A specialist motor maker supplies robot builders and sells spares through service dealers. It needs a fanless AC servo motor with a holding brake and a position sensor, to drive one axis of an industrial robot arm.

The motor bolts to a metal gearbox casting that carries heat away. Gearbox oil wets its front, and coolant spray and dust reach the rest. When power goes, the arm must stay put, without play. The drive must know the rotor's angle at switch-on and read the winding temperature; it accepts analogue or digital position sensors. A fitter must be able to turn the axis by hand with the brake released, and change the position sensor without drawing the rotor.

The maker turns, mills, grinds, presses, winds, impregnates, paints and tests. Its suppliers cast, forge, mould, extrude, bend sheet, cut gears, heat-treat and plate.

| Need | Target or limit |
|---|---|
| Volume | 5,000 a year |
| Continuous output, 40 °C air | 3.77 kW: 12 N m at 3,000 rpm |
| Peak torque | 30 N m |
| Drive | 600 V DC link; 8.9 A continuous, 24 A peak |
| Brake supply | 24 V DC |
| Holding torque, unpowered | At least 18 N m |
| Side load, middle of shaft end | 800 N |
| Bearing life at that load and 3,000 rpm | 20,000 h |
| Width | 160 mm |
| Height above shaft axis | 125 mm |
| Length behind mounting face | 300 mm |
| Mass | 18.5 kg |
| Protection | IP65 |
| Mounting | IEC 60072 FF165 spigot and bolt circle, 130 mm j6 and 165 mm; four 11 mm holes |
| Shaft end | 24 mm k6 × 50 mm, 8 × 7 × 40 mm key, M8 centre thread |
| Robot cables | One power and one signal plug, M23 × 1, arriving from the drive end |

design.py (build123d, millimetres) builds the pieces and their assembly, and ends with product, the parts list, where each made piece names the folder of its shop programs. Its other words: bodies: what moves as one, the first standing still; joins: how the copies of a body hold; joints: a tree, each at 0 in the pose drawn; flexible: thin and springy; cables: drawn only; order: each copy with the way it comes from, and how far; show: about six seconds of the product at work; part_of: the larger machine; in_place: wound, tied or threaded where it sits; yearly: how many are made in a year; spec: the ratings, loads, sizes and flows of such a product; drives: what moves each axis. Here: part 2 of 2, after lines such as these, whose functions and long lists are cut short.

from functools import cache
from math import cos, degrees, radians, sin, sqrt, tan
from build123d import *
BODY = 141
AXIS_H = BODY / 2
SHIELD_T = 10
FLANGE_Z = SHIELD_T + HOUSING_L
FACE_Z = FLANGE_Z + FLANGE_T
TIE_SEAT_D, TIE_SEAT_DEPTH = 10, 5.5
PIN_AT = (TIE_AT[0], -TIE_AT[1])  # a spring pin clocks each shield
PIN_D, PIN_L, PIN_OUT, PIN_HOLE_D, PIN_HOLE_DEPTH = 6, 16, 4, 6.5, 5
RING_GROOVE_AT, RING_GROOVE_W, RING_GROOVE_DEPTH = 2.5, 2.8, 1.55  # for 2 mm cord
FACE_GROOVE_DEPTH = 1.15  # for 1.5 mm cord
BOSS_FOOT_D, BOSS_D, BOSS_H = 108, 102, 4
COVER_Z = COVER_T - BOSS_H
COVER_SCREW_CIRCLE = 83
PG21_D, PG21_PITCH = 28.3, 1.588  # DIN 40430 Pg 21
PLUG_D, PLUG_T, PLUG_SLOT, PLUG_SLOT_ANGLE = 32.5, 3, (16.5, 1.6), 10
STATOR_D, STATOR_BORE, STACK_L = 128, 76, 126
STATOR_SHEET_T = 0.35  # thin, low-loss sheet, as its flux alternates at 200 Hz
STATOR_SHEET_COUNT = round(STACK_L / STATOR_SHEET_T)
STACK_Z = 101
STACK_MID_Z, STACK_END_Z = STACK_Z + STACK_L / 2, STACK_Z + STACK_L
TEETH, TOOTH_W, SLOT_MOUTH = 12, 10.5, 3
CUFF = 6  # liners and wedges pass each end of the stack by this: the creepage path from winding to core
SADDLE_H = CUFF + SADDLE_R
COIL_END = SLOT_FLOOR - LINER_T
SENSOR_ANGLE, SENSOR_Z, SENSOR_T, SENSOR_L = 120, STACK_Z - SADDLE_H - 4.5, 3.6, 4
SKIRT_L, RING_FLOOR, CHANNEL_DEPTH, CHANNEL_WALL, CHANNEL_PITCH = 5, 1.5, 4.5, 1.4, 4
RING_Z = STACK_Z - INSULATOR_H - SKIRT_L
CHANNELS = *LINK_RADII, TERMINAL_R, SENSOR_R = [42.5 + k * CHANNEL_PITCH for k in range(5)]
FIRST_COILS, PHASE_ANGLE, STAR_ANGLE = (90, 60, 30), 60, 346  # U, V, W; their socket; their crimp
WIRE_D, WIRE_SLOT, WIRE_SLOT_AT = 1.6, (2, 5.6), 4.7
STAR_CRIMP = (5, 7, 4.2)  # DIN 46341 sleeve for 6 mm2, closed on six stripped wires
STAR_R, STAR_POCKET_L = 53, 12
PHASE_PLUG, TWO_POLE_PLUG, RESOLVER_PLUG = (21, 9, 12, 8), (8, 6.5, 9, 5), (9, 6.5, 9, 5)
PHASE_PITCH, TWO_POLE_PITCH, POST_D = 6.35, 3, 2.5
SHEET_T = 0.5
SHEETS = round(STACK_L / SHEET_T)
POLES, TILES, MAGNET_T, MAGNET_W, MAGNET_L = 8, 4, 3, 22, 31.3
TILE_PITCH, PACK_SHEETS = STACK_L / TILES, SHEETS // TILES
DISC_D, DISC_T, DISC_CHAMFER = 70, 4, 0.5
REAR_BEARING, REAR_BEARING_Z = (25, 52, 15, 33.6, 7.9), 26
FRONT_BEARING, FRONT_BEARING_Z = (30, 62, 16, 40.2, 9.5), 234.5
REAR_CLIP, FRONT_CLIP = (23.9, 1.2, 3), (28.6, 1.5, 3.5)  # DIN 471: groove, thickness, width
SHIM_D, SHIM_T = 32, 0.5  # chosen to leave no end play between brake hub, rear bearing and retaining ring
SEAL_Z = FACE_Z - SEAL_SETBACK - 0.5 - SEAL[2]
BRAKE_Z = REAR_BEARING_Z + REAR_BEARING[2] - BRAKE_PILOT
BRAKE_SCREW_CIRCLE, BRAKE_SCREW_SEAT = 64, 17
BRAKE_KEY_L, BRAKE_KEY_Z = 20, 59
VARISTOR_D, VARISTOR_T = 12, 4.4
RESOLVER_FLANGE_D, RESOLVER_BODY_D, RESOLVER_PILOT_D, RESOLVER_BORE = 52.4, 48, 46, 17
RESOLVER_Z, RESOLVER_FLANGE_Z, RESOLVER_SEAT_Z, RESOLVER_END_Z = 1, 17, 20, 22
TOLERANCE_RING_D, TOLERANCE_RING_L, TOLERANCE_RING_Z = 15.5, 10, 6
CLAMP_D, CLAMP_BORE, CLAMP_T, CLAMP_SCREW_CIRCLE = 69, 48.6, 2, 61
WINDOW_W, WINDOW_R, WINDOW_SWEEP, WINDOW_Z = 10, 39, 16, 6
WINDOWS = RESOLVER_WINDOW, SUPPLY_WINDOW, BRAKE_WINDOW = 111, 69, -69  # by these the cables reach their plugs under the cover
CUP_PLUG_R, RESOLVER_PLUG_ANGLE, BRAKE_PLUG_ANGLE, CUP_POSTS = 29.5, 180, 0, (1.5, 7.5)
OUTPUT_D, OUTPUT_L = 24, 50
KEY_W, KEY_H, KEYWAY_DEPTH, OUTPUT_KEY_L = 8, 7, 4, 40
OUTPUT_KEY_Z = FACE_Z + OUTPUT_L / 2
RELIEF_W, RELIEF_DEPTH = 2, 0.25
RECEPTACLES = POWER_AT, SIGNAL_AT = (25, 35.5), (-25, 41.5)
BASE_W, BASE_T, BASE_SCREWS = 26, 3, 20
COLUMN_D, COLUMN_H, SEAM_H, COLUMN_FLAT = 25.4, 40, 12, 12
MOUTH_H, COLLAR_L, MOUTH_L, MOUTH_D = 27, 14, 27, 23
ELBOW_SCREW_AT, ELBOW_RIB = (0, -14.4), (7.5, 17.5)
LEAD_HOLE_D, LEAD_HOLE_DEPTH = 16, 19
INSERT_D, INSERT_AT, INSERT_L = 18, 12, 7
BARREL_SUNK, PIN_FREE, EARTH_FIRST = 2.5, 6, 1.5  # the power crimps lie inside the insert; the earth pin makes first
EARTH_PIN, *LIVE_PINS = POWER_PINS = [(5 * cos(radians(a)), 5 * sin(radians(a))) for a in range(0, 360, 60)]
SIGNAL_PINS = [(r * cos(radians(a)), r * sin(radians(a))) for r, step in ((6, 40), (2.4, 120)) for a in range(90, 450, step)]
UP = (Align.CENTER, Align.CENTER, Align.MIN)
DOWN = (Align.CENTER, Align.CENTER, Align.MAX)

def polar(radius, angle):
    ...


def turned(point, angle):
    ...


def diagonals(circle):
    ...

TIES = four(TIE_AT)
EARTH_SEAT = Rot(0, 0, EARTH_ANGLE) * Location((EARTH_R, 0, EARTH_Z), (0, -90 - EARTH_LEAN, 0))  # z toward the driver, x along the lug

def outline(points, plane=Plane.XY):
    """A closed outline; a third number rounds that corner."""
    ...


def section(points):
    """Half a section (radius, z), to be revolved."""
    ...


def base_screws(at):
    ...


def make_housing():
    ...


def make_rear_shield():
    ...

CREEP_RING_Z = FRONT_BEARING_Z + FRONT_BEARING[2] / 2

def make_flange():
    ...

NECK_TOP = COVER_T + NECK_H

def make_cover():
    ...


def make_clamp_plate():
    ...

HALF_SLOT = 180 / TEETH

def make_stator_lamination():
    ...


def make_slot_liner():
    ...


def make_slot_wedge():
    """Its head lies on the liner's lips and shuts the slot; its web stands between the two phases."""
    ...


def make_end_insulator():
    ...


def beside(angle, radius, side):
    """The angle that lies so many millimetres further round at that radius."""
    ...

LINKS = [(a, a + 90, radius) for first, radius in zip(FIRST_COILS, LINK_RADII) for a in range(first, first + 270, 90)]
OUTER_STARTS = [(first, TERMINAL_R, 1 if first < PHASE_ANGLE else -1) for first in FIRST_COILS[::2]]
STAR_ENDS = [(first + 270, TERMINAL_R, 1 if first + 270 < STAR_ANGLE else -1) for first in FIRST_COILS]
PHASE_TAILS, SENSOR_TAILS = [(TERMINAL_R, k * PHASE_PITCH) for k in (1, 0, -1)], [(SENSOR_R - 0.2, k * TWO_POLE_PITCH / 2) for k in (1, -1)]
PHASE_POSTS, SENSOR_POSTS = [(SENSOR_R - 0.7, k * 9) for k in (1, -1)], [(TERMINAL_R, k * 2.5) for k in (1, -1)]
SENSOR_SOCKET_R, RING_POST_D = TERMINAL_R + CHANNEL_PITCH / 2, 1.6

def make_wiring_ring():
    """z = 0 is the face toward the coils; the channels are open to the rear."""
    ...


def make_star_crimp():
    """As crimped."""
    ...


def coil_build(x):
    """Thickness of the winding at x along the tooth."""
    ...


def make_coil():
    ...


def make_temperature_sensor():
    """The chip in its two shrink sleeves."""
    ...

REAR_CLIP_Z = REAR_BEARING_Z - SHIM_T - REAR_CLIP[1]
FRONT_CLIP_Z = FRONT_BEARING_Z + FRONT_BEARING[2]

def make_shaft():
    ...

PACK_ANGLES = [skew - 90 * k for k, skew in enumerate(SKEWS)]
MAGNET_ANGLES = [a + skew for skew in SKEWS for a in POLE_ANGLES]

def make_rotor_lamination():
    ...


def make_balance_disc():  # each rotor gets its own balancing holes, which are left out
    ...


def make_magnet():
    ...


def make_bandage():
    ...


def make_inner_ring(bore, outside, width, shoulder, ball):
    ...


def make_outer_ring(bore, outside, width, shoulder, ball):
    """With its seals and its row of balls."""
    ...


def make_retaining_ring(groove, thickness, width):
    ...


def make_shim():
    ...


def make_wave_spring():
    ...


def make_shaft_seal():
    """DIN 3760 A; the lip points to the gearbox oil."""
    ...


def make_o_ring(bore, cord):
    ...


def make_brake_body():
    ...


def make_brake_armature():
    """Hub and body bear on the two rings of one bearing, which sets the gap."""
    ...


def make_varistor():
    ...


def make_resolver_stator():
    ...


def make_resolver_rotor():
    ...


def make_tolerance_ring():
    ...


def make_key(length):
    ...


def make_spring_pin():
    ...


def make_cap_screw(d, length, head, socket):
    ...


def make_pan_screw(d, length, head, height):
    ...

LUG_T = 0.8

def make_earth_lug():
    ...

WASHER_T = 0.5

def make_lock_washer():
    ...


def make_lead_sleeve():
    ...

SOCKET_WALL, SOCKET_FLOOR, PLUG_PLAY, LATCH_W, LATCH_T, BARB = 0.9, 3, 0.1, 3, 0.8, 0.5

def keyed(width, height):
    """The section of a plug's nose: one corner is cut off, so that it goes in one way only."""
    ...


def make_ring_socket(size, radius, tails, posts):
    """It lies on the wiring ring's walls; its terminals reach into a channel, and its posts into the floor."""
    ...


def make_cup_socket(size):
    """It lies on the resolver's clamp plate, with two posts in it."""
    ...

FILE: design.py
def make_latching_plug(width, height, length, grip):
    top, end, inset = height / 2, length + grip, 2 * (SOCKET_WALL + PLUG_PLAY)
    under = top + BARB + 2 * PLUG_PLAY
    with BuildPart() as plug:
        with BuildSketch(Plane.XY.offset(SOCKET_FLOOR)):
            add(keyed(width - inset, height - inset))
        extrude(amount=length - SOCKET_FLOOR)
        chamfer(plug.edges().group_by(Axis.Z)[0], 0.3)
        with Locations((0, 0, length)):
            Box(width, height, grip, align=UP)
        latch = [(top, end), (under + LATCH_T, end), (under + LATCH_T, length - 5), (under, length - 5), (top + PLUG_PLAY, length - 3.5), (top + PLUG_PLAY, length - 3.05),
                 (under, length - 3.05), (under, end - 1.5), (top, end - 1.5)]
        extrude(outline(latch, Plane.YZ), LATCH_W / 2, both=True)
    return plug.part


def make_plug():
    with BuildPart() as plug:
        revolve(section([(0, PLUG_T), (PLUG_D / 2, PLUG_T, 0.6), (PLUG_D / 2, 0), (PG21_D / 2, 0), (PG21_D / 2, -6.2), (PG21_D / 2 - 0.8, -7), (11.5, -7), (11.5, -0.5), (0, -0.5)]), Axis.Z)
        with Locations((0, 0, PLUG_T)):
            Box(*PLUG_SLOT, 2, align=DOWN, mode=Mode.SUBTRACT)
    return plug.part


# A receptacle stands on z = 0, with its mouth toward +y.
BASE_HOLES = base_screws((0, 0))
PILOT_D = 18.5


def screw_rib(start, end, hole):
    """The faceted rib on a receptacle's back, whose screw holds the elbow on the base."""
    with BuildPart() as boss:
        with BuildSketch(Plane.XY.offset(start)):
            Polygon((-4.1, 0.5 - COLUMN_FLAT), (-4.1, -13.4), (-2, -16.8), (2, -16.8), (4.1, -13.4), (4.1, 0.5 - COLUMN_FLAT), align=None)
            with Locations(ELBOW_SCREW_AT):
                Circle(hole / 2, mode=Mode.SUBTRACT)
        extrude(amount=end - start)
    return boss.part


def column(start, end):
    with BuildPart() as post:
        with BuildSketch(Plane.XY.offset(start)):
            Circle(COLUMN_D / 2)
            with Locations((0, -COLUMN_FLAT)):
                Rectangle(COLUMN_D, 2, align=(Align.CENTER, Align.MAX), mode=Mode.SUBTRACT)
        extrude(amount=end - start)
    return post.part


def make_receptacle_base():
    with BuildPart() as base:
        with BuildSketch():
            RectangleRounded(BASE_W, BASE_W, 2)
        extrude(amount=BASE_T)
        add(column(BASE_T, SEAM_H))
        add(screw_rib(ELBOW_RIB[0], SEAM_H, 2.5))
        with Locations((-4.5, -BASE_W / 2, 0)):  # locating lug
            Box(4.4, 5, 5.5, align=UP)
        Cylinder(PILOT_D / 2 - 0.02, SEAM_H + 4, align=UP)
        Hole(LEAD_HOLE_D / 2)
        with Locations(*[(*p, BASE_T) for p in BASE_HOLES]):
            Cylinder(3.1, SEAM_H, align=UP, mode=Mode.SUBTRACT)
            Hole(3.2 / 2)
        revolve(section([(8.9, 0), (11, 0), (11, FACE_GROOVE_DEPTH), (8.9, FACE_GROOVE_DEPTH)]), Axis.Z, mode=Mode.SUBTRACT)
    return base.part


MOUTH = Plane((0, 0, MOUTH_H), x_dir=(-1, 0, 0), z_dir=(0, 1, 0))


def make_receptacle_elbow():
    with BuildPart() as elbow:
        add(column(SEAM_H, COLUMN_H))
        fillet(elbow.edges().group_by(Axis.Z)[-1], 1)
        add(screw_rib(SEAM_H, ELBOW_RIB[1], 2.7))
        with Locations(MOUTH):
            Cylinder(COLUMN_D / 2 - 0.7, COLLAR_L, align=UP)
            Cylinder(PILOT_D / 2 - 0.75, COLLAR_L, align=UP, mode=Mode.SUBTRACT)
        with Locations(MOUTH.offset(INSERT_AT - 1)):
            Cylinder(10.5, COLLAR_L, align=UP, mode=Mode.SUBTRACT)
        Cylinder(PILOT_D / 2, COLUMN_H - 3, align=UP, mode=Mode.SUBTRACT)
    return elbow.part


def make_receptacle_mouth():
    """The threaded sleeve, M23 x 1, along z from the column's axis."""
    r, bore, start = MOUTH_D / 2, INSERT_D / 2, INSERT_AT - 1
    with BuildPart() as mouth:
        revolve(section([(bore - 0.75, start), (10.5, start), (10.5, COLLAR_L), (r, COLLAR_L), (r, MOUTH_L - 0.6), (r - 0.6, MOUTH_L), (bore + 1, MOUTH_L),
                         (bore + 1, INSERT_AT + INSERT_L), (bore, INSERT_AT + INSERT_L - 1), (bore, INSERT_AT), (bore - 0.75, INSERT_AT)]), Axis.Z)
        with Locations((0, bore + 1.1, MOUTH_L)):  # coding key
            Box(1.6, 2, 6, align=DOWN)
    return mouth.part


def make_insert(pins, d, earthed=False):
    with BuildPart() as insert:
        Cylinder(INSERT_D / 2 + 0.02, INSERT_L, align=UP)
        chamfer(insert.edges().filter_by(GeomType.CIRCLE), 0.3)
        with Locations(*pins):
            Hole(d / 2 - 0.02)
        if earthed:
            with Locations((*EARTH_PIN, BARREL_SUNK)):
                Box(INSERT_D / 2, 2, 3.5, align=(Align.MIN, Align.CENTER, Align.MIN), mode=Mode.SUBTRACT)
    return insert.part


def make_contact(d, barrel, start, free):
    with BuildPart() as contact:
        revolve(section([(0, start), (barrel / 2, start), (barrel / 2, INSERT_L), (d / 2, INSERT_L), (d / 2, INSERT_L + free, d / 2.5), (0, INSERT_L + free)]), Axis.Z)
    return contact.part


def make_earth_spring():
    """It bonds the earth contact to the shell, and is drawn 0.1 into the shell's bore."""
    barrel, shell = EARTH_PIN[0] + 1.5, INSERT_D / 2 + 0.1
    with BuildPart() as spring:
        extrude(section([(barrel, 0), (barrel + 0.3, 0), (shell, 1.2), (shell, 3), (shell - 0.3, 3), (shell - 0.3, 1.4), (barrel + 0.3, 0.4), (barrel + 0.3, 3), (barrel, 3)]), 1, both=True)
    return spring.part


# ---------------------------------------------------------------- assembly

MOTOR = Plane((0, 0, AXIS_H), x_dir=(-1, 0, 0), z_dir=(0, 1, 0))


def at(z, place=(0, 0), angle=0, flip=False):
    """A place in the motor; flipped, the piece's z points to the rear."""
    return MOTOR.location * Location((*place, z), angle) * Rot(0, 180 * flip, 0)


def on_top(where, place=(0, 0), height=0):
    return Location((place[0] - where[0], where[1] + place[1], BODY + height))


def in_mouth(where, depth=0, place=(0, 0)):
    return on_top(where) * MOUTH.location * Location((*place, depth))


def on_ring(angle, radius):
    """A connector's place in the motor, on the wiring ring: it mates from the rear."""
    return Plane((*polar(radius, angle), RING_Z - RING_FLOOR - CHANNEL_DEPTH), x_dir=polar(1, angle + 90), z_dir=(0, 0, -1)).location


def in_cup(angle, way):
    """A connector's place in the motor, on the clamp plate, with its latch toward the cover."""
    wire_end = turned((CUP_PLUG_R, way * (RESOLVER_PLUG[2] - 2), RESOLVER_FLANGE_Z - CLAMP_T - RESOLVER_PLUG[1] / 2), angle)
    return Plane(wire_end, x_dir=polar(-way, angle), z_dir=polar(-way, angle + 90)).location


PHASE_SEAT, SENSOR_SEAT = on_ring(PHASE_ANGLE, TERMINAL_R), on_ring(SENSOR_ANGLE, SENSOR_SOCKET_R)
RESOLVER_SEAT, BRAKE_SEAT = in_cup(RESOLVER_PLUG_ANGLE, -1), in_cup(BRAKE_PLUG_ANGLE, 1)
TOOTH_ANGLES = [360 / TEETH * k for k in range(TEETH)]
RING_AT = RING_GROOVE_AT + RING_GROOVE_W / 2
VARISTOR_R, VARISTOR_ANGLE = 39.5, -105
VARISTOR_AT = polar(VARISTOR_R, VARISTOR_ANGLE)

if __name__ == "__main__":
    stator_lamination, rotor_lamination = make_stator_lamination(), make_rotor_lamination()
    liner, wedge, insulator, coil, magnet, disc = make_slot_liner(), make_slot_wedge(), make_end_insulator(), make_coil(), make_magnet(), make_balance_disc()
    base, elbow, mouth, base_ring = make_receptacle_base(), make_receptacle_elbow(), make_receptacle_mouth(), make_o_ring(18, 1.5)
    power_contact, signal_contact, pin = make_contact(2, 3, BARREL_SUNK, PIN_FREE), make_contact(1, 1.8, -1, PIN_FREE), make_spring_pin()
    shield_screw, flange_screw = make_cap_screw(5, 16, 8.5, 4), make_cap_screw(5, 20, 8.5, 4)
    brake_screw, clamp_screw, sleeve = make_cap_screw(4, 25, 7, 3), make_cap_screw(3, 8, 5.5, 2.5), make_lead_sleeve()
    cover_screw, base_screw, elbow_screw = make_pan_screw(4, 10, 8, 3.1), make_pan_screw(3, 8, 5.6, 2.4), make_cap_screw(2.5, 10, 4.5, 2)
    assembly = Compound(children=[
        at(SHIELD_T) * make_housing(),  # Housing-1
        at(FLANGE_Z) * make_flange(),  # Flange-1
        at(0) * make_rear_shield(),  # Rear shield-1
        at(COVER_Z, flip=True) * make_cover(),  # Rear cover-1
        at(COVER_Z - NECK_TOP, angle=PLUG_SLOT_ANGLE, flip=True) * make_plug(),  # Blind plug-1
        *[at(TIE_SEAT_DEPTH, p, flip=True) * shield_screw for p in TIES],  # Shield screw
        *[at(FACE_Z - TIE_SEAT_DEPTH, p) * flange_screw for p in TIES],  # Flange screw
        *[at(-BOSS_H, p, 20, flip=True) * cover_screw for p in diagonals(COVER_SCREW_CIRCLE)],  # Cover screw
        *[at(z, PIN_AT) * pin for z in (SHIELD_T - PIN_OUT, FLANGE_Z + PIN_OUT - PIN_L)],  # Spring pin
        at(SHIELD_T + RING_AT) * make_o_ring(122, 2),  # Shield O-ring-1
        at(FLANGE_Z - RING_AT) * make_o_ring(126, 2),  # Flange O-ring-1
        at(COVER_Z + FACE_GROOVE_DEPTH / 2) * make_o_ring(72, 1.5),  # Cover O-ring-1
        at(COVER_Z - NECK_TOP + FACE_GROOVE_DEPTH / 2) * make_o_ring(27.5, 1.5),  # Plug O-ring-1
        at(CREEP_RING_Z) * make_o_ring(61.5, 1.5),  # Bearing O-ring-1
        *[at(STACK_Z + k * STACK_L / STATOR_SHEET_COUNT) * stator_lamination for k in range(STATOR_SHEET_COUNT)],  # Stator lamination
        *[at(STACK_Z - CUFF, angle=a + HALF_SLOT) * liner for a in TOOTH_ANGLES],  # Slot liner
        *[at(STACK_Z - CUFF, angle=a + HALF_SLOT) * wedge for a in TOOTH_ANGLES],  # Slot wedge
        at(STACK_Z, flip=True) * insulator,  # End insulator-1
        at(STACK_END_Z) * insulator,  # End insulator-2
        *[at(STACK_MID_Z, angle=a) * coil for a in TOOTH_ANGLES],  # Coil
        at(SENSOR_Z, polar(COIL_END, SENSOR_ANGLE), SENSOR_ANGLE) * make_temperature_sensor(),  # Temperature sensor-1
        at(RING_Z) * make_wiring_ring(),  # Wiring ring-1
        at(RING_Z - RING_FLOOR, polar(STAR_R, STAR_ANGLE), STAR_ANGLE) * make_star_crimp(),  # Star crimp-1
        at(0) * PHASE_SEAT * make_ring_socket(PHASE_PLUG, TERMINAL_R, PHASE_TAILS, PHASE_POSTS),  # Phase socket-1
        at(0) * PHASE_SEAT * make_latching_plug(*PHASE_PLUG),  # Phase plug-1
        at(0) * SENSOR_SEAT * make_ring_socket(TWO_POLE_PLUG, SENSOR_SOCKET_R, SENSOR_TAILS, SENSOR_POSTS),  # Sensor socket-1
        at(0) * SENSOR_SEAT * make_latching_plug(*TWO_POLE_PLUG),  # Sensor plug-1
        at(0) * BRAKE_SEAT * make_cup_socket(TWO_POLE_PLUG),  # Brake socket-1
        at(0) * BRAKE_SEAT * make_latching_plug(*TWO_POLE_PLUG),  # Brake plug-1
        at(0) * RESOLVER_SEAT * make_cup_socket(RESOLVER_PLUG),  # Resolver socket-1
        at(0) * RESOLVER_SEAT * make_latching_plug(*RESOLVER_PLUG),  # Resolver plug-1
        at(0) * make_shaft(),  # Shaft-1
        *[at(STACK_END_Z - (k + 1) * SHEET_T, angle=PACK_ANGLES[k // PACK_SHEETS]) * rotor_lamination for k in range(SHEETS)],  # Rotor lamination
        *[at(z) * disc for z in (STACK_END_Z, STACK_Z - DISC_T)],  # Balance disc
        *[at(STACK_END_Z - (k // POLES + 0.5) * TILE_PITCH, angle=a) * magnet for k, a in enumerate(MAGNET_ANGLES)],  # Magnet
        at(STACK_Z) * make_bandage(),  # Bandage-1
        at(OUTPUT_KEY_Z, (0, OUTPUT_D / 2 - KEYWAY_DEPTH)) * make_key(OUTPUT_KEY_L),  # Output key-1
        at(BRAKE_KEY_Z, (0, REAR_BEARING[0] / 2 - KEYWAY_DEPTH)) * make_key(BRAKE_KEY_L),  # Brake key-1
        at(FRONT_BEARING_Z) * make_inner_ring(*FRONT_BEARING),  # Front bearing inner ring-1
        at(FRONT_BEARING_Z) * make_outer_ring(*FRONT_BEARING),  # Front bearing outer ring-1
        at(REAR_BEARING_Z) * make_inner_ring(*REAR_BEARING),  # Rear bearing inner ring-1
        at(REAR_BEARING_Z) * make_outer_ring(*REAR_BEARING),  # Rear bearing outer ring-1
        at(FRONT_CLIP_Z) * make_retaining_ring(*FRONT_CLIP),  # Front retaining ring-1
        at(REAR_CLIP_Z) * make_retaining_ring(*REAR_CLIP),  # Rear retaining ring-1
        at(REAR_BEARING_Z - SHIM_T) * make_shim(),  # Shim-1
        at(FRONT_CLIP_Z) * make_wave_spring(),  # Wave spring-1
        at(SEAL_Z) * make_shaft_seal(),  # Shaft seal-1
        at(BRAKE_Z) * make_brake_body(),  # Brake body-1
        at(BRAKE_Z) * make_brake_armature(),  # Brake armature-1
        *[at(BRAKE_Z + BRAKE_SCREW_SEAT, p) * brake_screw for p in diagonals(BRAKE_SCREW_CIRCLE)],  # Brake screw
        at(BRAKE_Z, VARISTOR_AT, flip=True) * make_varistor(),  # Varistor-1
        at(0) * make_resolver_stator(),  # Resolver stator-1
        at(0) * make_resolver_rotor(),  # Resolver rotor-1
        at(TOLERANCE_RING_Z) * make_tolerance_ring(),  # Tolerance ring-1
        at(RESOLVER_FLANGE_Z - CLAMP_T) * make_clamp_plate(),  # Resolver clamp plate-1
        *[at(RESOLVER_FLANGE_Z - CLAMP_T, p, flip=True) * clamp_screw for p in diagonals(CLAMP_SCREW_CIRCLE)],  # Clamp screw
        at(0) * EARTH_SEAT * Rot(0, 0, -90) * make_earth_lug(),  # Earth lug-1
        at(0) * EARTH_SEAT * Pos(0, 0, LUG_T) * make_lock_washer(),  # Earth washer-1
        at(0) * EARTH_SEAT * Pos(0, 0, LUG_T + WASHER_T) * make_pan_screw(4, 8, 8, 3.1),  # Earth screw-1
        *[on_top(w) * sleeve for w in RECEPTACLES],  # Lead sleeve
        *[on_top(w) * base for w in RECEPTACLES],  # Receptacle base
        *[on_top(w) * elbow for w in RECEPTACLES],  # Receptacle elbow
        *[in_mouth(w) * mouth for w in RECEPTACLES],  # Receptacle mouth
        *[on_top(w, height=FACE_GROOVE_DEPTH / 2) * base_ring for w in RECEPTACLES],  # Receptacle O-ring
        *[on_top(w, p, BASE_T) * base_screw for w in RECEPTACLES for p in BASE_HOLES],  # Receptacle screw
        *[on_top(w, ELBOW_SCREW_AT, ELBOW_RIB[1]) * elbow_screw for w in RECEPTACLES],  # Elbow screw
        in_mouth(POWER_AT, INSERT_AT) * make_insert(POWER_PINS, 3, earthed=True),  # Power insert-1
        in_mouth(SIGNAL_AT, INSERT_AT) * make_insert(SIGNAL_PINS, 1.8),  # Signal insert-1
        *[in_mouth(POWER_AT, INSERT_AT, p) * power_contact for p in LIVE_PINS],  # Power contact
        in_mouth(POWER_AT, INSERT_AT, EARTH_PIN) * make_contact(2, 3, BARREL_SUNK, PIN_FREE + EARTH_FIRST),  # Earth contact-1
        in_mouth(POWER_AT, INSERT_AT + BARREL_SUNK + 0.2) * make_earth_spring(),  # Earth spring-1
        *[in_mouth(SIGNAL_AT, INSERT_AT, p) * signal_contact for p in SIGNAL_PINS],  # Signal contact
    ])

FRONT, REAR, ABOVE = [0, 1, 0], [0, -1, 0], [0, 0, 1]


def copies(name, count):
    return [f"{name}-{k + 1}" for k in range(count)]


def world(x, y, z):
    return [round(v, 2) for v in MOTOR.from_local_coords((x, y, z))]


def heading(x, y, z):
    return [round(v, 3) for v in Vector(-x, z, y).normalized()]


def put(names, way, travel):
    return {"put": [names] if isinstance(names, str) else names, "from": way, "travel": travel}


def lead(d, colour, *corners):
    """A fixed wire through corners (x, y, z in the motor), each bent to a little over three diameters."""
    corners = [Vector(c) for c in corners]
    ways = [(b - a).normalized() for a, b in zip(corners, corners[1:])]
    through = [(corners[0], ways[0])]
    for corner, before, after in zip(corners[1:], ways, ways[1:]):
        back = 3.2 * d * tan(radians(before.get_angle(after) / 2))
        through += [(corner - before * back, before), (corner + after * back, after)]
    through.append((corners[-1], ways[-1]))
    return {"d": d, "finish": colour, "through": [["frame", world(*p), heading(*way)] for p, way in through]}


def place(radius, angle, z):
    return *polar(radius, angle), z


def on(seat, x=0, y=0, z=0):
    return (seat * Pos(x, y, z)).position


def way_out(seat):
    return heading(*(on(seat, z=1) - on(seat)))


def from_contact(where, pin):
    """From a contact's crimp barrel to the bend in the elbow."""
    height, x = BODY / 2 + MOUTH_H + pin[1], where[0] + pin[0]
    return (x, height, where[1] + INSERT_AT + (BARREL_SUNK if where == POWER_AT else -1)), (x, height, where[1] - 0.8 * pin[1] - 0.8)


def coil_end(angle, radius, way, level=0):
    """From a coil's rear end turn, aslant through the ring's floor, to the bend into its channel."""
    ends = STACK_Z - SADDLE_H - coil_build(radius), CHANNEL_Z - level * (WIRE_D + 0.1)
    return [place(radius, beside(angle, radius, way * (WIRE_SLOT_AT + (RING_Z - RING_FLOOR / 2 - z) * tan(radians(30)))), z) for z in ends]


def in_channel(radius, start, end, z):
    """Corners about 8 degrees apart between two angles."""
    count = round(abs(end - start) / 8)
    return [place(radius + 0.05, start + (end - start) * k / count, z) for k in range(1, count)]


def link(start, end, radius):
    """From the finish of one coil round to the start of the next."""
    return lead(WIRE_D, "copper", *coil_end(start, radius, 1), *in_channel(radius, beside(start, radius, 6), beside(end, radius, -6), CHANNEL_Z), *coil_end(end, radius, -1)[::-1])


def tail_end(angle, radius, way, to_angle, short, level=0):
    """From a coil along its channel, to end on a terminal's face, so far short of its middle."""
    corners, end = coil_end(angle, radius, way, level), beside(to_angle, radius, -way * short)
    return lead(WIRE_D, "copper", *corners, *in_channel(radius, beside(angle, radius, 6 * way), end, corners[1][2]), place(radius, end, corners[1][2]))


def to_plug(d, colour, where, pin, drop, seat, size, side):
    """From a contact down the lead hole, at drop (x, z) from its middle, and forward into a plug on the wiring ring."""
    end = on(seat, side, 0, size[2] + size[3])
    return lead(d, colour, *from_contact(where, pin), (where[0] + drop[0], BODY / 2, where[1] + drop[1]), (where[0] + drop[0], end.Y, where[1] + drop[1]), end - Vector(0, 0, 2 * d), end)


def into_cup(window, angle, way, side=0):
    """Through a window, over a clamp screw and round the resolver, to a connector at that angle."""
    return place(WINDOW_R + 1 + side, window - 2 * way, 10), place(CUP_PLUG_R + 2 + side, angle - 45 * way, 8)


def sheathed(d, core, where, cores, drop, window, angle, way, seat):
    """A sheathed cable from a receptacle to its socket in the cup; its cores part in the elbow."""
    x, z = where[0] + drop[0], where[1] + drop[1]
    ends = [(x + u, BODY / 2 + BASE_T, z + v) for u, v in (polar((d - core) / 2 - 0.1, a) for *_, a in cores)]
    return [*[lead(core, f"{colour} plastic", *from_contact(where, pin), (end[0], end[1] + 5, end[2]), end) for (colour, pin, _), end in zip(cores, ends)],
            lead(d, "grey plastic", (x, BODY / 2 + BASE_T, z), (x, 46, z), *into_cup(window, angle, way), on(seat, z=-5), on(seat))]


def resolver_lead(colour, row, layer):
    """From the winding head, which is slim enough for the clamp plate to pass over it, round the cup to the resolver's plug."""
    start, radius, end = RESOLVER_PLUG_ANGLE + 85 + 4 * row, CUP_PLUG_R + 2 * row, sum(RESOLVER_PLUG[2:])
    z = RESOLVER_Z + 2.7 + 0.6 * layer
    return lead(1, f"{colour} plastic", place(RESOLVER_BODY_D / 2 - 2, start, z), place(radius, start, z), place(radius, RESOLVER_PLUG_ANGLE + 62, z + 2), place(radius, RESOLVER_PLUG_ANGLE + 42, z + 5),
                on(RESOLVER_SEAT, 2 * row, -layer, end + 3), on(RESOLVER_SEAT, 2 * row, -layer, end))


def brake_lead(colour, side):
    """From a terminal on the brake's back, through its window, to the brake's plug."""
    start, end = BRAKE_WINDOW - 8, sum(TWO_POLE_PLUG[2:])
    return lead(1.3, f"{colour} plastic", place(41.5 + side, start, BRAKE_Z), place(41.5 + side, start, 26), *into_cup(BRAKE_WINDOW, BRAKE_PLUG_ANGLE, 1, side),
                *[on(BRAKE_SEAT, -side * TWO_POLE_PITCH / 2, 0, end + z) for z in (5, 0)])


def varistor_leg(side):
    """To a terminal of the coil, on the brake's back."""
    start, corner = ((*turned((VARISTOR_R + side, y), VARISTOR_ANGLE), BRAKE_Z - VARISTOR_T / 2) for y in (sqrt(VARISTOR_D ** 2 / 4 - side ** 2), VARISTOR_D))
    return lead(0.6, "tin", start, corner, (*corner[:2], BRAKE_Z))


# Supply rails, all from the robot's cabinet, which is left out:
#   U, V, W   inverter on a 600 V link, 8.9 A rated, 24 A peak: power contacts 3 to 5, 1.5 mm2, phase plug, three phases of four coils in series, star crimp
#   PE        earth contact, 1.5 mm2, to the ring lug in the housing, and by its spring to the receptacle's shell
#   Brake     24 V 0.8 A from the brake output, which the stop circuit drops with the inverter's enable: power contacts 1 and 2, sheathed pair, brake plug; varistor across the coil
#   Resolver  7 V 10 kHz 50 mA from the resolver converter, sine and cosine back to it: six signal contacts, three screened pairs in a sheath, resolver plug
#   Pt1000    1 mA from the drive's temperature input: two signal contacts, double-insulated leads, sensor plug
# Fuses, overcurrent trip and overheat trip are in the cabinet.
CHANNEL_Z = RING_Z - RING_FLOOR - WIRE_D / 2 - 0.2
PHASES = [("black", LIVE_PINS[2], (-4.6, 1)), ("brown", LIVE_PINS[3], (-0.5, 3.4)), ("grey", LIVE_PINS[4], (4, 3))]
BRAKE_CORES = [("red", LIVE_PINS[0], 0), ("blue", LIVE_PINS[1], 180)]
RESOLVER_CORES = [(colour, SIGNAL_PINS[pin], a) for colour, pin, a in (("red", 7, 0), ("white", 8, -60), ("yellow", 0, -120), ("blue", 9, 60), ("black", 1, 180), ("orange", 2, 120))]

CABLES = [
    *[to_plug(2.4, f"{colour} plastic", POWER_AT, pin, drop, PHASE_SEAT, PHASE_PLUG, side) for (colour, pin, drop), (_, side) in zip(PHASES, PHASE_TAILS)],
    # The coils' own wire: three starts, nine links and the star point, all bedded in resin in the ring's channels
    lead(WIRE_D, "copper", place(TERMINAL_R, PHASE_ANGLE, STACK_Z - SADDLE_H - coil_build(TERMINAL_R)), on(PHASE_SEAT, z=0.3 - CHANNEL_DEPTH)),
    *[tail_end(*start, PHASE_ANGLE, PHASE_PITCH + 0.6) for start in OUTER_STARTS],
    *[link(*ends) for ends in LINKS],
    *[tail_end(*end, STAR_ANGLE, STAR_CRIMP[1] / 2, level) for end, level in zip(STAR_ENDS, (0, 0, 1))],
    lead(2.4, "green plastic", *from_contact(POWER_AT, EARTH_PIN), (POWER_AT[0] + 4.5, 45.5, POWER_AT[1] - 2), on(EARTH_SEAT, 20.5, 0, 2), on(EARTH_SEAT, 11, 0, 2)),
    *sheathed(3, 1.3, POWER_AT, BRAKE_CORES, (-1, -4.5), SUPPLY_WINDOW, BRAKE_PLUG_ANGLE, -1, BRAKE_SEAT),
    brake_lead("red", 1), brake_lead("blue", -1), varistor_leg(3.75), varistor_leg(-3.75),
    *sheathed(3.4, 1, SIGNAL_AT, RESOLVER_CORES, (0, -3.5), RESOLVER_WINDOW, RESOLVER_PLUG_ANGLE, 1, RESOLVER_SEAT),
    *[resolver_lead(colour, k % 3 - 1, k // 3 * 2 - 1) for k, (colour, *_) in enumerate(RESOLVER_CORES)],
    *[to_plug(1.2, "white plastic", SIGNAL_AT, SIGNAL_PINS[pin], (-1.5 * side, 3), SENSOR_SEAT, TWO_POLE_PLUG, side) for pin, (_, side) in zip((4, 5), SENSOR_TAILS)],
    *[lead(1.2, "white plastic", turned((x - 0.1, y, SENSOR_Z - SENSOR_L / 2), SENSOR_ANGLE), turned((x, y, RING_Z - RING_FLOOR - 0.3), SENSOR_ANGLE)) for x, y in SENSOR_TAILS],
]

STATOR_SHEETS, ROTOR_SHEETS = copies("Stator lamination", STATOR_SHEET_COUNT), copies("Rotor lamination", SHEETS)
PACKS = [ROTOR_SHEETS[k:k + PACK_SHEETS] for k in range(0, SHEETS, PACK_SHEETS)]
LINERS, WEDGES, COILS, MAGNETS = copies("Slot liner", TEETH), copies("Slot wedge", TEETH), copies("Coil", TEETH), copies("Magnet", POLES * TILES)
POWER_CONTACTS, SIGNAL_CONTACTS = [*copies("Power contact", len(LIVE_PINS)), "Earth contact-1"], copies("Signal contact", len(SIGNAL_PINS))
BLACK = "#1e1e1d paint"
SHELL = "M23 angled receptacle, IP67"
POWER_INSERT, SIGNAL_INSERT = "M23 power insert with 5 crimp pins, leading earth pin and earthing spring, 630 V 28 A", "M23 signal insert with 12 crimp pins, 160 V 7 A"
FRONT_UNIT = "deep-groove ball bearing 6206-2RS C3, 30 x 62 x 16, FKM seals, polyurea grease for 160 C"
REAR_UNIT = "deep-groove ball bearing 6205-2RS C3, 25 x 52 x 15, FKM seals, polyurea grease for 160 C"

product = {
    "name": "AC servo motor for a robot axis, 3.77 kW",
    "yearly": 5000,
    "part_of": "industrial robot",
    "pieces": {
        "Housing": {"folder": "housing", "material": "aluminium 6063-T6", "finish": BLACK},
        # Both shields are heat-treated to T6 before they are machined; the alloy is named without its temper
        "Flange": {"folder": "flange", "material": "aluminium A356", "finish": BLACK},
        "Rear shield": {"folder": "rear_shield", "material": "aluminium A356", "finish": BLACK},
        "Rear cover": {"folder": "rear_cover", "material": "aluminium A380", "finish": BLACK,
                       "threads": [{"male": False, "d": PG21_D, "pitch": PG21_PITCH, "from": [0, 0, NECK_TOP - FACE_GROOVE_DEPTH], "to": [0, 0, 0]}]},
        "Shaft": {"folder": "shaft", "material": "alloy steel 42CrMo4", "finish": "steel"},
        "Stator lamination": {"folder": "stator_lamination", "material": "electrical steel M270-35A", "finish": "steel"},
        "Rotor lamination": {"folder": "rotor_lamination", "material": "electrical steel M400-50A", "finish": "steel"},
        "Balance disc": {"folder": "balance_disc", "material": "brass C360", "finish": "brass"},
        "End insulator": {"folder": "end_insulator", "material": "PBT-GF30 V0", "finish": "#d9d2b8 plastic"},
        "Wiring ring": {"folder": "wiring_ring", "material": "PBT-GF30 V0", "finish": "#d9d2b8 plastic"},
        "Slot liner": {"folder": "slot_liner", "material": "PPSU", "finish": "white plastic", "flexible": True},
        "Slot wedge": {"folder": "slot_wedge", "material": "PPSU", "finish": "#c9a45c plastic"},
        "Resolver clamp plate": {"folder": "resolver_clamp_plate", "material": "steel C45", "finish": "zinc steel"},
        "Coil": {"bought": "enamelled copper winding wire, class F, 2 x 1.12 mm, 25 turns", "material": "copper", "finish": "copper", "grams": 146},
        "Magnet": {"bought": "NdFeB N38SH arc magnet, R34 x 3 x 22 x 31.3", "material": "NdFeB", "finish": "nickel", "grams": 16},
        "Bandage": {"bought": "resin-impregnated glass banding tape, 0.2 x 10, two layers", "material": "glass fibre", "finish": "#cfc68e plastic", "grams": 22},
        "Temperature sensor": {"bought": "Pt1000 winding temperature sensor in double aramid-polyester shrink sleeve, class F, reinforced insulation to IEC 61800-5-1, tested at 4 kV", "material": "aramid", "finish": "white plastic", "grams": 0.3},
        "Star crimp": {"bought": "parallel crimp connector DIN 46341 for 6 mm2", "material": "copper", "finish": "tin", "grams": 0.7},
        **{f"{name} {half}": {"bought": f"keyed latching connector, {rating}, 150 C: {half}", "material": "PA6-GF30 V0", "finish": "#e8e2cf plastic", "grams": grams}
           for name, rating, grams in (("Phase", "3 poles, 630 V 25 A", 4), ("Sensor", "2 poles, 250 V 3 A", 0.6), ("Brake", "2 poles, 250 V 3 A", 0.6), ("Resolver", "6 poles, 100 V 2 A", 0.8))
           for half in ("socket", "plug")},
        "Front bearing inner ring": {"bought": FRONT_UNIT, "material": "bearing steel 100Cr6", "finish": "steel", "grams": 70},
        "Front bearing outer ring": {"bought": FRONT_UNIT, "material": "bearing steel 100Cr6", "finish": "steel", "grams": 130},
        "Rear bearing inner ring": {"bought": REAR_UNIT, "material": "bearing steel 100Cr6", "finish": "steel", "grams": 45},
        "Rear bearing outer ring": {"bought": REAR_UNIT, "material": "bearing steel 100Cr6", "finish": "steel", "grams": 85},
        "Front retaining ring": {"bought": "retaining ring (circlip) DIN 471 30 x 1.5", "material": "spring steel", "finish": "blackened steel", "grams": 3.3, "flexible": True},
        "Rear retaining ring": {"bought": "retaining ring (circlip) DIN 471 25 x 1.2", "material": "spring steel", "finish": "blackened steel", "grams": 1.9, "flexible": True},
        "Shim": {"bought": "shim ring 25 x 32 x 0.5, from a set of 0.2 to 0.9 in steps of 0.05", "material": "spring steel", "finish": "steel", "grams": 1.2},
        "Wave spring": {"bought": "wave spring washer 51 x 61 x 0.5, 4 free, 200 N at 2.5", "material": "spring steel", "finish": "blackened steel", "grams": 3.5, "flexible": True},
        "Shaft seal": {"bought": "radial shaft seal DIN 3760 A 28 x 47 x 7 FKM", "material": "rubber FKM", "finish": "#5a3426 rubber", "grams": 14},
        "Brake body": {"bought": "permanent-magnet holding brake 22 N m, 24 V 19 W: magnet body with coil", "material": "steel", "finish": "zinc steel", "grams": 800},
        "Brake armature": {"bought": "armature with leaf spring and 25 mm hub for the 22 N m holding brake", "material": "steel", "finish": "blackened steel", "grams": 330},
        "Varistor": {"bought": "disc varistor S10K30, 38 V, high-temperature coating for 125 C", "material": "ceramic", "finish": "blue plastic", "grams": 1},
        "Resolver stator": {"bought": "frameless resolver size 21, 7 V 10 kHz, ratio 0.5: stator", "material": "steel", "finish": "steel", "grams": 140},
        "Resolver rotor": {"bought": "frameless resolver size 21: brushless rotor, 17 mm bore", "material": "steel", "finish": "copper", "grams": 75},
        "Tolerance ring": {"bought": "tolerance ring BN 17 x 10", "material": "stainless spring steel 301", "finish": "steel", "grams": 1, "flexible": True},
        "Output key": {"bought": "parallel key DIN 6885 A 8 x 7 x 40", "material": "steel C45", "finish": "steel", "grams": 17},
        "Brake key": {"bought": "parallel key DIN 6885 A 8 x 7 x 20", "material": "steel C45", "finish": "steel", "grams": 8},
        "Spring pin": {"bought": "slotted spring pin ISO 8752 6 x 16", "material": "spring steel", "finish": "blackened steel", "grams": 2.2},
        "Blind plug": {"bought": "slotted blind plug Pg 21, DIN 46320", "material": "brass", "finish": BLACK, "grams": 32,
                       "threads": [{"male": True, "d": PG21_D, "pitch": PG21_PITCH, "from": [0, 0, 0], "to": [0, 0, -7]}]},
        "Receptacle base": {"bought": SHELL + ": flange", "material": "zinc", "finish": BLACK, "grams": 27,
                            "threads": [{"male": False, "d": 2.5, "pitch": 0.45, "from": [*ELBOW_SCREW_AT, SEAM_H], "to": [*ELBOW_SCREW_AT, ELBOW_RIB[0]]}]},
        "Receptacle elbow": {"bought": SHELL + ": elbow", "material": "zinc", "finish": BLACK, "grams": 47},
        "Receptacle mouth": {"bought": SHELL + ": elbow", "material": "brass", "finish": "nickel", "grams": 17},  # its M23 x 1 thread takes the robot's cable
        "Power insert": {"bought": POWER_INSERT, "material": "PA6-GF30 V0", "finish": "black plastic", "grams": 2.3},
        "Power contact": {"bought": POWER_INSERT, "material": "brass", "finish": "gold", "grams": 0.42},
        "Earth contact": {"bought": POWER_INSERT, "material": "brass", "finish": "gold", "grams": 0.46},
        "Earth spring": {"bought": POWER_INSERT, "material": "phosphor bronze", "finish": "tin", "grams": 0.05, "flexible": True},
        "Signal insert": {"bought": SIGNAL_INSERT, "material": "PA6-GF30 V0", "finish": "black plastic", "grams": 2.4},
        "Signal contact": {"bought": SIGNAL_INSERT, "material": "brass", "finish": "gold", "grams": 0.25},
        "Earth lug": {"bought": "crimp ring terminal DIN 46234 4-2.5", "material": "copper", "finish": "tin", "grams": 0.9},
        "Earth washer": {"bought": "serrated lock washer DIN 6798 A 4.3", "material": "spring steel", "finish": "zinc steel", "grams": 0.15},
        "Lead sleeve": {"bought": "silicone insulating sleeve, 14.3 (9/16 in) bore, 1 wall, 18 long", "material": "silicone", "finish": "#9c4a2f rubber", "grams": 0.9},
        "Shield screw": {"bought": "ISO4762 M5x16", "finish": "blackened steel"},
        "Flange screw": {"bought": "ISO4762 M5x20", "finish": "blackened steel"},
        "Elbow screw": {"bought": "ISO4762 M2.5x10", "finish": "blackened steel"},
        "Brake screw": {"bought": "ISO4762 M4x25"},
        "Clamp screw": {"bought": "ISO4762 M3x8"},
        "Cover screw": {"bought": "ISO7045 M4x10", "finish": "blackened steel"},
        "Earth screw": {"bought": "ISO7045 M4x8"},
        "Receptacle screw": {"bought": "ISO7045 M3x8", "finish": "blackened steel"},
        "Shield O-ring": {"bought": "ORING 122x2", "material": "rubber FKM"},
        "Flange O-ring": {"bought": "ORING 126x2", "material": "rubber FKM"},
        "Cover O-ring": {"bought": "ORING 72x1.5", "material": "rubber FKM"},
        "Plug O-ring": {"bought": "ORING 27.5x1.5", "material": "rubber FKM"},  # stretched 3% on the plug, so that it comes out with it
        "Bearing O-ring": {"bought": "ORING 61.5x1.5", "material": "rubber FKM"},
        "Receptacle O-ring": {"bought": "ORING 18x1.5", "material": "rubber FKM"},
    },
    "bodies": {
        "frame": ["Housing-1"],
        "rotor": ["Shaft-1", *ROTOR_SHEETS, *MAGNETS, "Bandage-1", *copies("Balance disc", 2), "Output key-1", "Brake key-1", "Brake armature-1", "Resolver rotor-1", "Tolerance ring-1",
                  "Front bearing inner ring-1", "Rear bearing inner ring-1", "Front retaining ring-1", "Rear retaining ring-1", "Shim-1"],
    },
    "joins": [
        # Every screw but the earth screw is set with threadlocker, which isn't listed as a join
        # The stator stack and each rotor pack are bonded by the sheets' baking varnish.
        *[[a, b, "glue"] for stack in (STATOR_SHEETS, *PACKS) for a, b in zip(stack, stack[1:])],
        *[[sheet, "Housing-1", "press"] for sheet in STATOR_SHEETS[int(RELIEF_W / STATOR_SHEET_T):]],
        *[[piece, "Shaft-1", "press"] for piece in (*ROTOR_SHEETS, *copies("Balance disc", 2), "Brake armature-1", "Front bearing inner ring-1", "Rear bearing inner ring-1", "Output key-1", "Brake key-1")],
        # Impregnating resin bonds the winding, its insulation, the sensor and the wiring ring with what it carries.
        ["End insulator-1", STATOR_SHEETS[0], "glue"], ["End insulator-2", STATOR_SHEETS[-1], "glue"],
        *[[coil, "End insulator-1", "glue"] for coil in COILS], *[[liner, piece, "glue"] for pieces in (COILS, WEDGES) for liner, piece in zip(LINERS, pieces)],
        ["Temperature sensor-1", COILS[TOOTH_ANGLES.index(SENSOR_ANGLE)], "glue"], ["Wiring ring-1", "End insulator-1", "glue"],
        *[[piece, "Wiring ring-1", "glue"] for piece in ("Star crimp-1", "Phase socket-1", "Sensor socket-1")],
        *[[socket, "Resolver clamp plate-1", "press"] for socket in ("Brake socket-1", "Resolver socket-1")],
        *[[f"{name} plug-1", f"{name} socket-1", "snap"] for name in ("Phase", "Sensor", "Brake", "Resolver")],
        *[[magnet, PACKS[k // POLES][PACK_SHEETS // 2], "glue"] for k, magnet in enumerate(MAGNETS)],
        *[[magnet, "Bandage-1", "glue"] for magnet in MAGNETS],
        ["Balance disc-1", ROTOR_SHEETS[0], "glue"], ["Balance disc-2", ROTOR_SHEETS[-1], "glue"],
        ["Resolver rotor-1", "Tolerance ring-1", "press"], ["Tolerance ring-1", "Shaft-1", "press"],
        ["Shaft seal-1", "Flange-1", "press"], ["Varistor-1", "Brake body-1", "glue"],
        *[[pin, "Housing-1", "press"] for pin in copies("Spring pin", 2)],
        *[[sleeve, "Housing-1", "press"] for sleeve in copies("Lead sleeve", 2)],
        ["Power insert-1", "Receptacle mouth-1", "press"], ["Signal insert-1", "Receptacle mouth-2", "press"],
        *[[contact, "Power insert-1", "press"] for contact in POWER_CONTACTS], *[[contact, "Signal insert-1", "press"] for contact in SIGNAL_CONTACTS],
    ],
    "joints": [{"name": "shaft", "type": "hinge", "on": "frame", "moves": "rotor", "at": world(0, 0, STACK_MID_Z), "axis": FRONT}],
    "drives": [{"joint": "shaft", "by": ["Coil-1", "Magnet-1"], "rated": 12, "peak": 30, "speed": 18000, "brake": True}],
    "cables": CABLES,
    "order": [
        put("Housing-1", ABOVE, 10),
        {"group": "stator", "steps": [
            *[put(sheet, FRONT, 5) for sheet in STATOR_SHEETS],
            put("End insulator-1", REAR, 10), put("End insulator-2", FRONT, 10), put(LINERS, FRONT, 151),
            {"put": COILS, "in_place": "wound"}, put(WEDGES, FRONT, 151), put("Temperature sensor-1", REAR, 15),
            put("Wiring ring-1", REAR, 15), put("Star crimp-1", REAR, 10), put(["Phase socket-1", "Sensor socket-1"], REAR, 10)]},
        put("@stator", FRONT, 196), put("Spring pin-1", REAR, 20), put("Spring pin-2", FRONT, 20), put(copies("Lead sleeve", 2), ABOVE, 25),
        # The receptacles are wired on the bench. Their tails drop through the lead holes, and are connected while the housing is still empty.
        put(copies("Receptacle O-ring", 2), ABOVE, 10), put(copies("Receptacle base", 2), ABOVE, 10), put(copies("Receptacle screw", 8), ABOVE, 25),
        {"group": "power elbow", "steps": [put(["Receptacle elbow-1", "Receptacle mouth-1"], ABOVE, 15), put(["Power insert-1", *POWER_CONTACTS, "Earth spring-1"], FRONT, 25)]},
        {"group": "signal elbow", "steps": [put(["Receptacle elbow-2", "Receptacle mouth-2"], ABOVE, 15), put(["Signal insert-1", *SIGNAL_CONTACTS], FRONT, 25)]},
        put("@power elbow", ABOVE, 15), put("@signal elbow", ABOVE, 15), put(copies("Elbow screw", 2), ABOVE, 35),
        *[put(piece, way_out(EARTH_SEAT), 45) for piece in ("Earth lug-1", "Earth washer-1", "Earth screw-1")],
        # The phase contacts pass the lead hole singly, and are then clipped into their plug.
        put(["Phase plug-1", "Sensor plug-1"], REAR, 15),
        {"group": "drive end", "steps": [put("Flange-1", FRONT, 10), put("Flange O-ring-1", REAR, 15), put("Wave spring-1", REAR, 25), put("Bearing O-ring-1", REAR, 15)]},
        put("@drive end", FRONT, 30), put(copies("Flange screw", 4), FRONT, 30),
        {"group": "rotor", "steps": [
            put("Shaft-1", ABOVE, 10), put("Balance disc-1", REAR, 246),
            *[step for k, pack in enumerate(PACKS) for step in ({"group": f"pack {k + 1}", "steps": [put(sheet, REAR, 2) for sheet in pack]}, put(f"@pack {k + 1}", REAR, 246 - k * TILE_PITCH))],
            put("Balance disc-2", REAR, 115),
            *[put(magnet, heading(*polar(1, a), 0), 10) for magnet, a in zip(MAGNETS, MAGNET_ANGLES)],
            {"put": ["Bandage-1"], "in_place": "wound"},
            put(["Front bearing inner ring-1", "Front bearing outer ring-1"], FRONT, 85), put("Front retaining ring-1", FRONT, 70),
            put("Brake key-1", ABOVE, 15), put("Brake armature-1", REAR, 90),
            {"group": "rear end", "steps": [
                put("Rear shield-1", REAR, 10), put("Shield O-ring-1", FRONT, 35),
                put(["Rear bearing inner ring-1", "Rear bearing outer ring-1"], FRONT, 25), put("Brake body-1", FRONT, 10),
                put(copies("Brake screw", 4), FRONT, 35), put("Varistor-1", heading(*VARISTOR_AT, 0), 40)]},
            put("@rear end", REAR, 85), put("Shim-1", REAR, 45), put("Rear retaining ring-1", REAR, 45),
            # The shaft's nose stands on the anvil, so the resolver is pressed on with no force through a bearing.
            put("Tolerance ring-1", REAR, 35), put("Resolver rotor-1", REAR, 40)]},
        # With the shield 40 mm off, brake and resolver sockets are passed through its windows; their cables follow them into the cup as it closes.
        put("@rotor", REAR, 306), put(copies("Shield screw", 4), REAR, 30),
        put("Shaft seal-1", FRONT, 65), put("Output key-1", ABOVE, 15),
        put("Resolver stator-1", REAR, 40),
        put("Resolver clamp plate-1", REAR, 35), put(copies("Clamp screw", 4), REAR, 35),
        *[step for name, seat in (("Brake", BRAKE_SEAT), ("Resolver", RESOLVER_SEAT)) for step in (
            {"group": f"{name} connector", "steps": [put(f"{name} socket-1", REAR, 5), put(f"{name} plug-1", way_out(seat), 10)]}, put(f"@{name} connector", REAR, 25))],
        put("Cover O-ring-1", REAR, 15), put("Rear cover-1", REAR, 20), put(copies("Cover screw", 4), REAR, 15),
        put("Plug O-ring-1", REAR, 10), put("Blind plug-1", REAR, 15),
    ],
    "show": [{"move": {"shaft": 180}, "seconds": 1.5}, {"move": {"shaft": 900}, "seconds": 2, "steady": True}, {"move": {"shaft": 990}, "seconds": 0.7}, {"move": {"shaft": 0}, "seconds": 2.5}],
    "spec": {"grams": 17889, "volts": 600, "watts": 3770, "ip": 65, "mates": [["Flange-1", "PCD 165"]],
             "loads": [{"joint": "shaft", "newton_metres": 30}, {"on": "Shaft-1", "newtons": 800, "way": [0, 0, -1], "at": world(0, 0, OUTPUT_KEY_Z)}]},
}
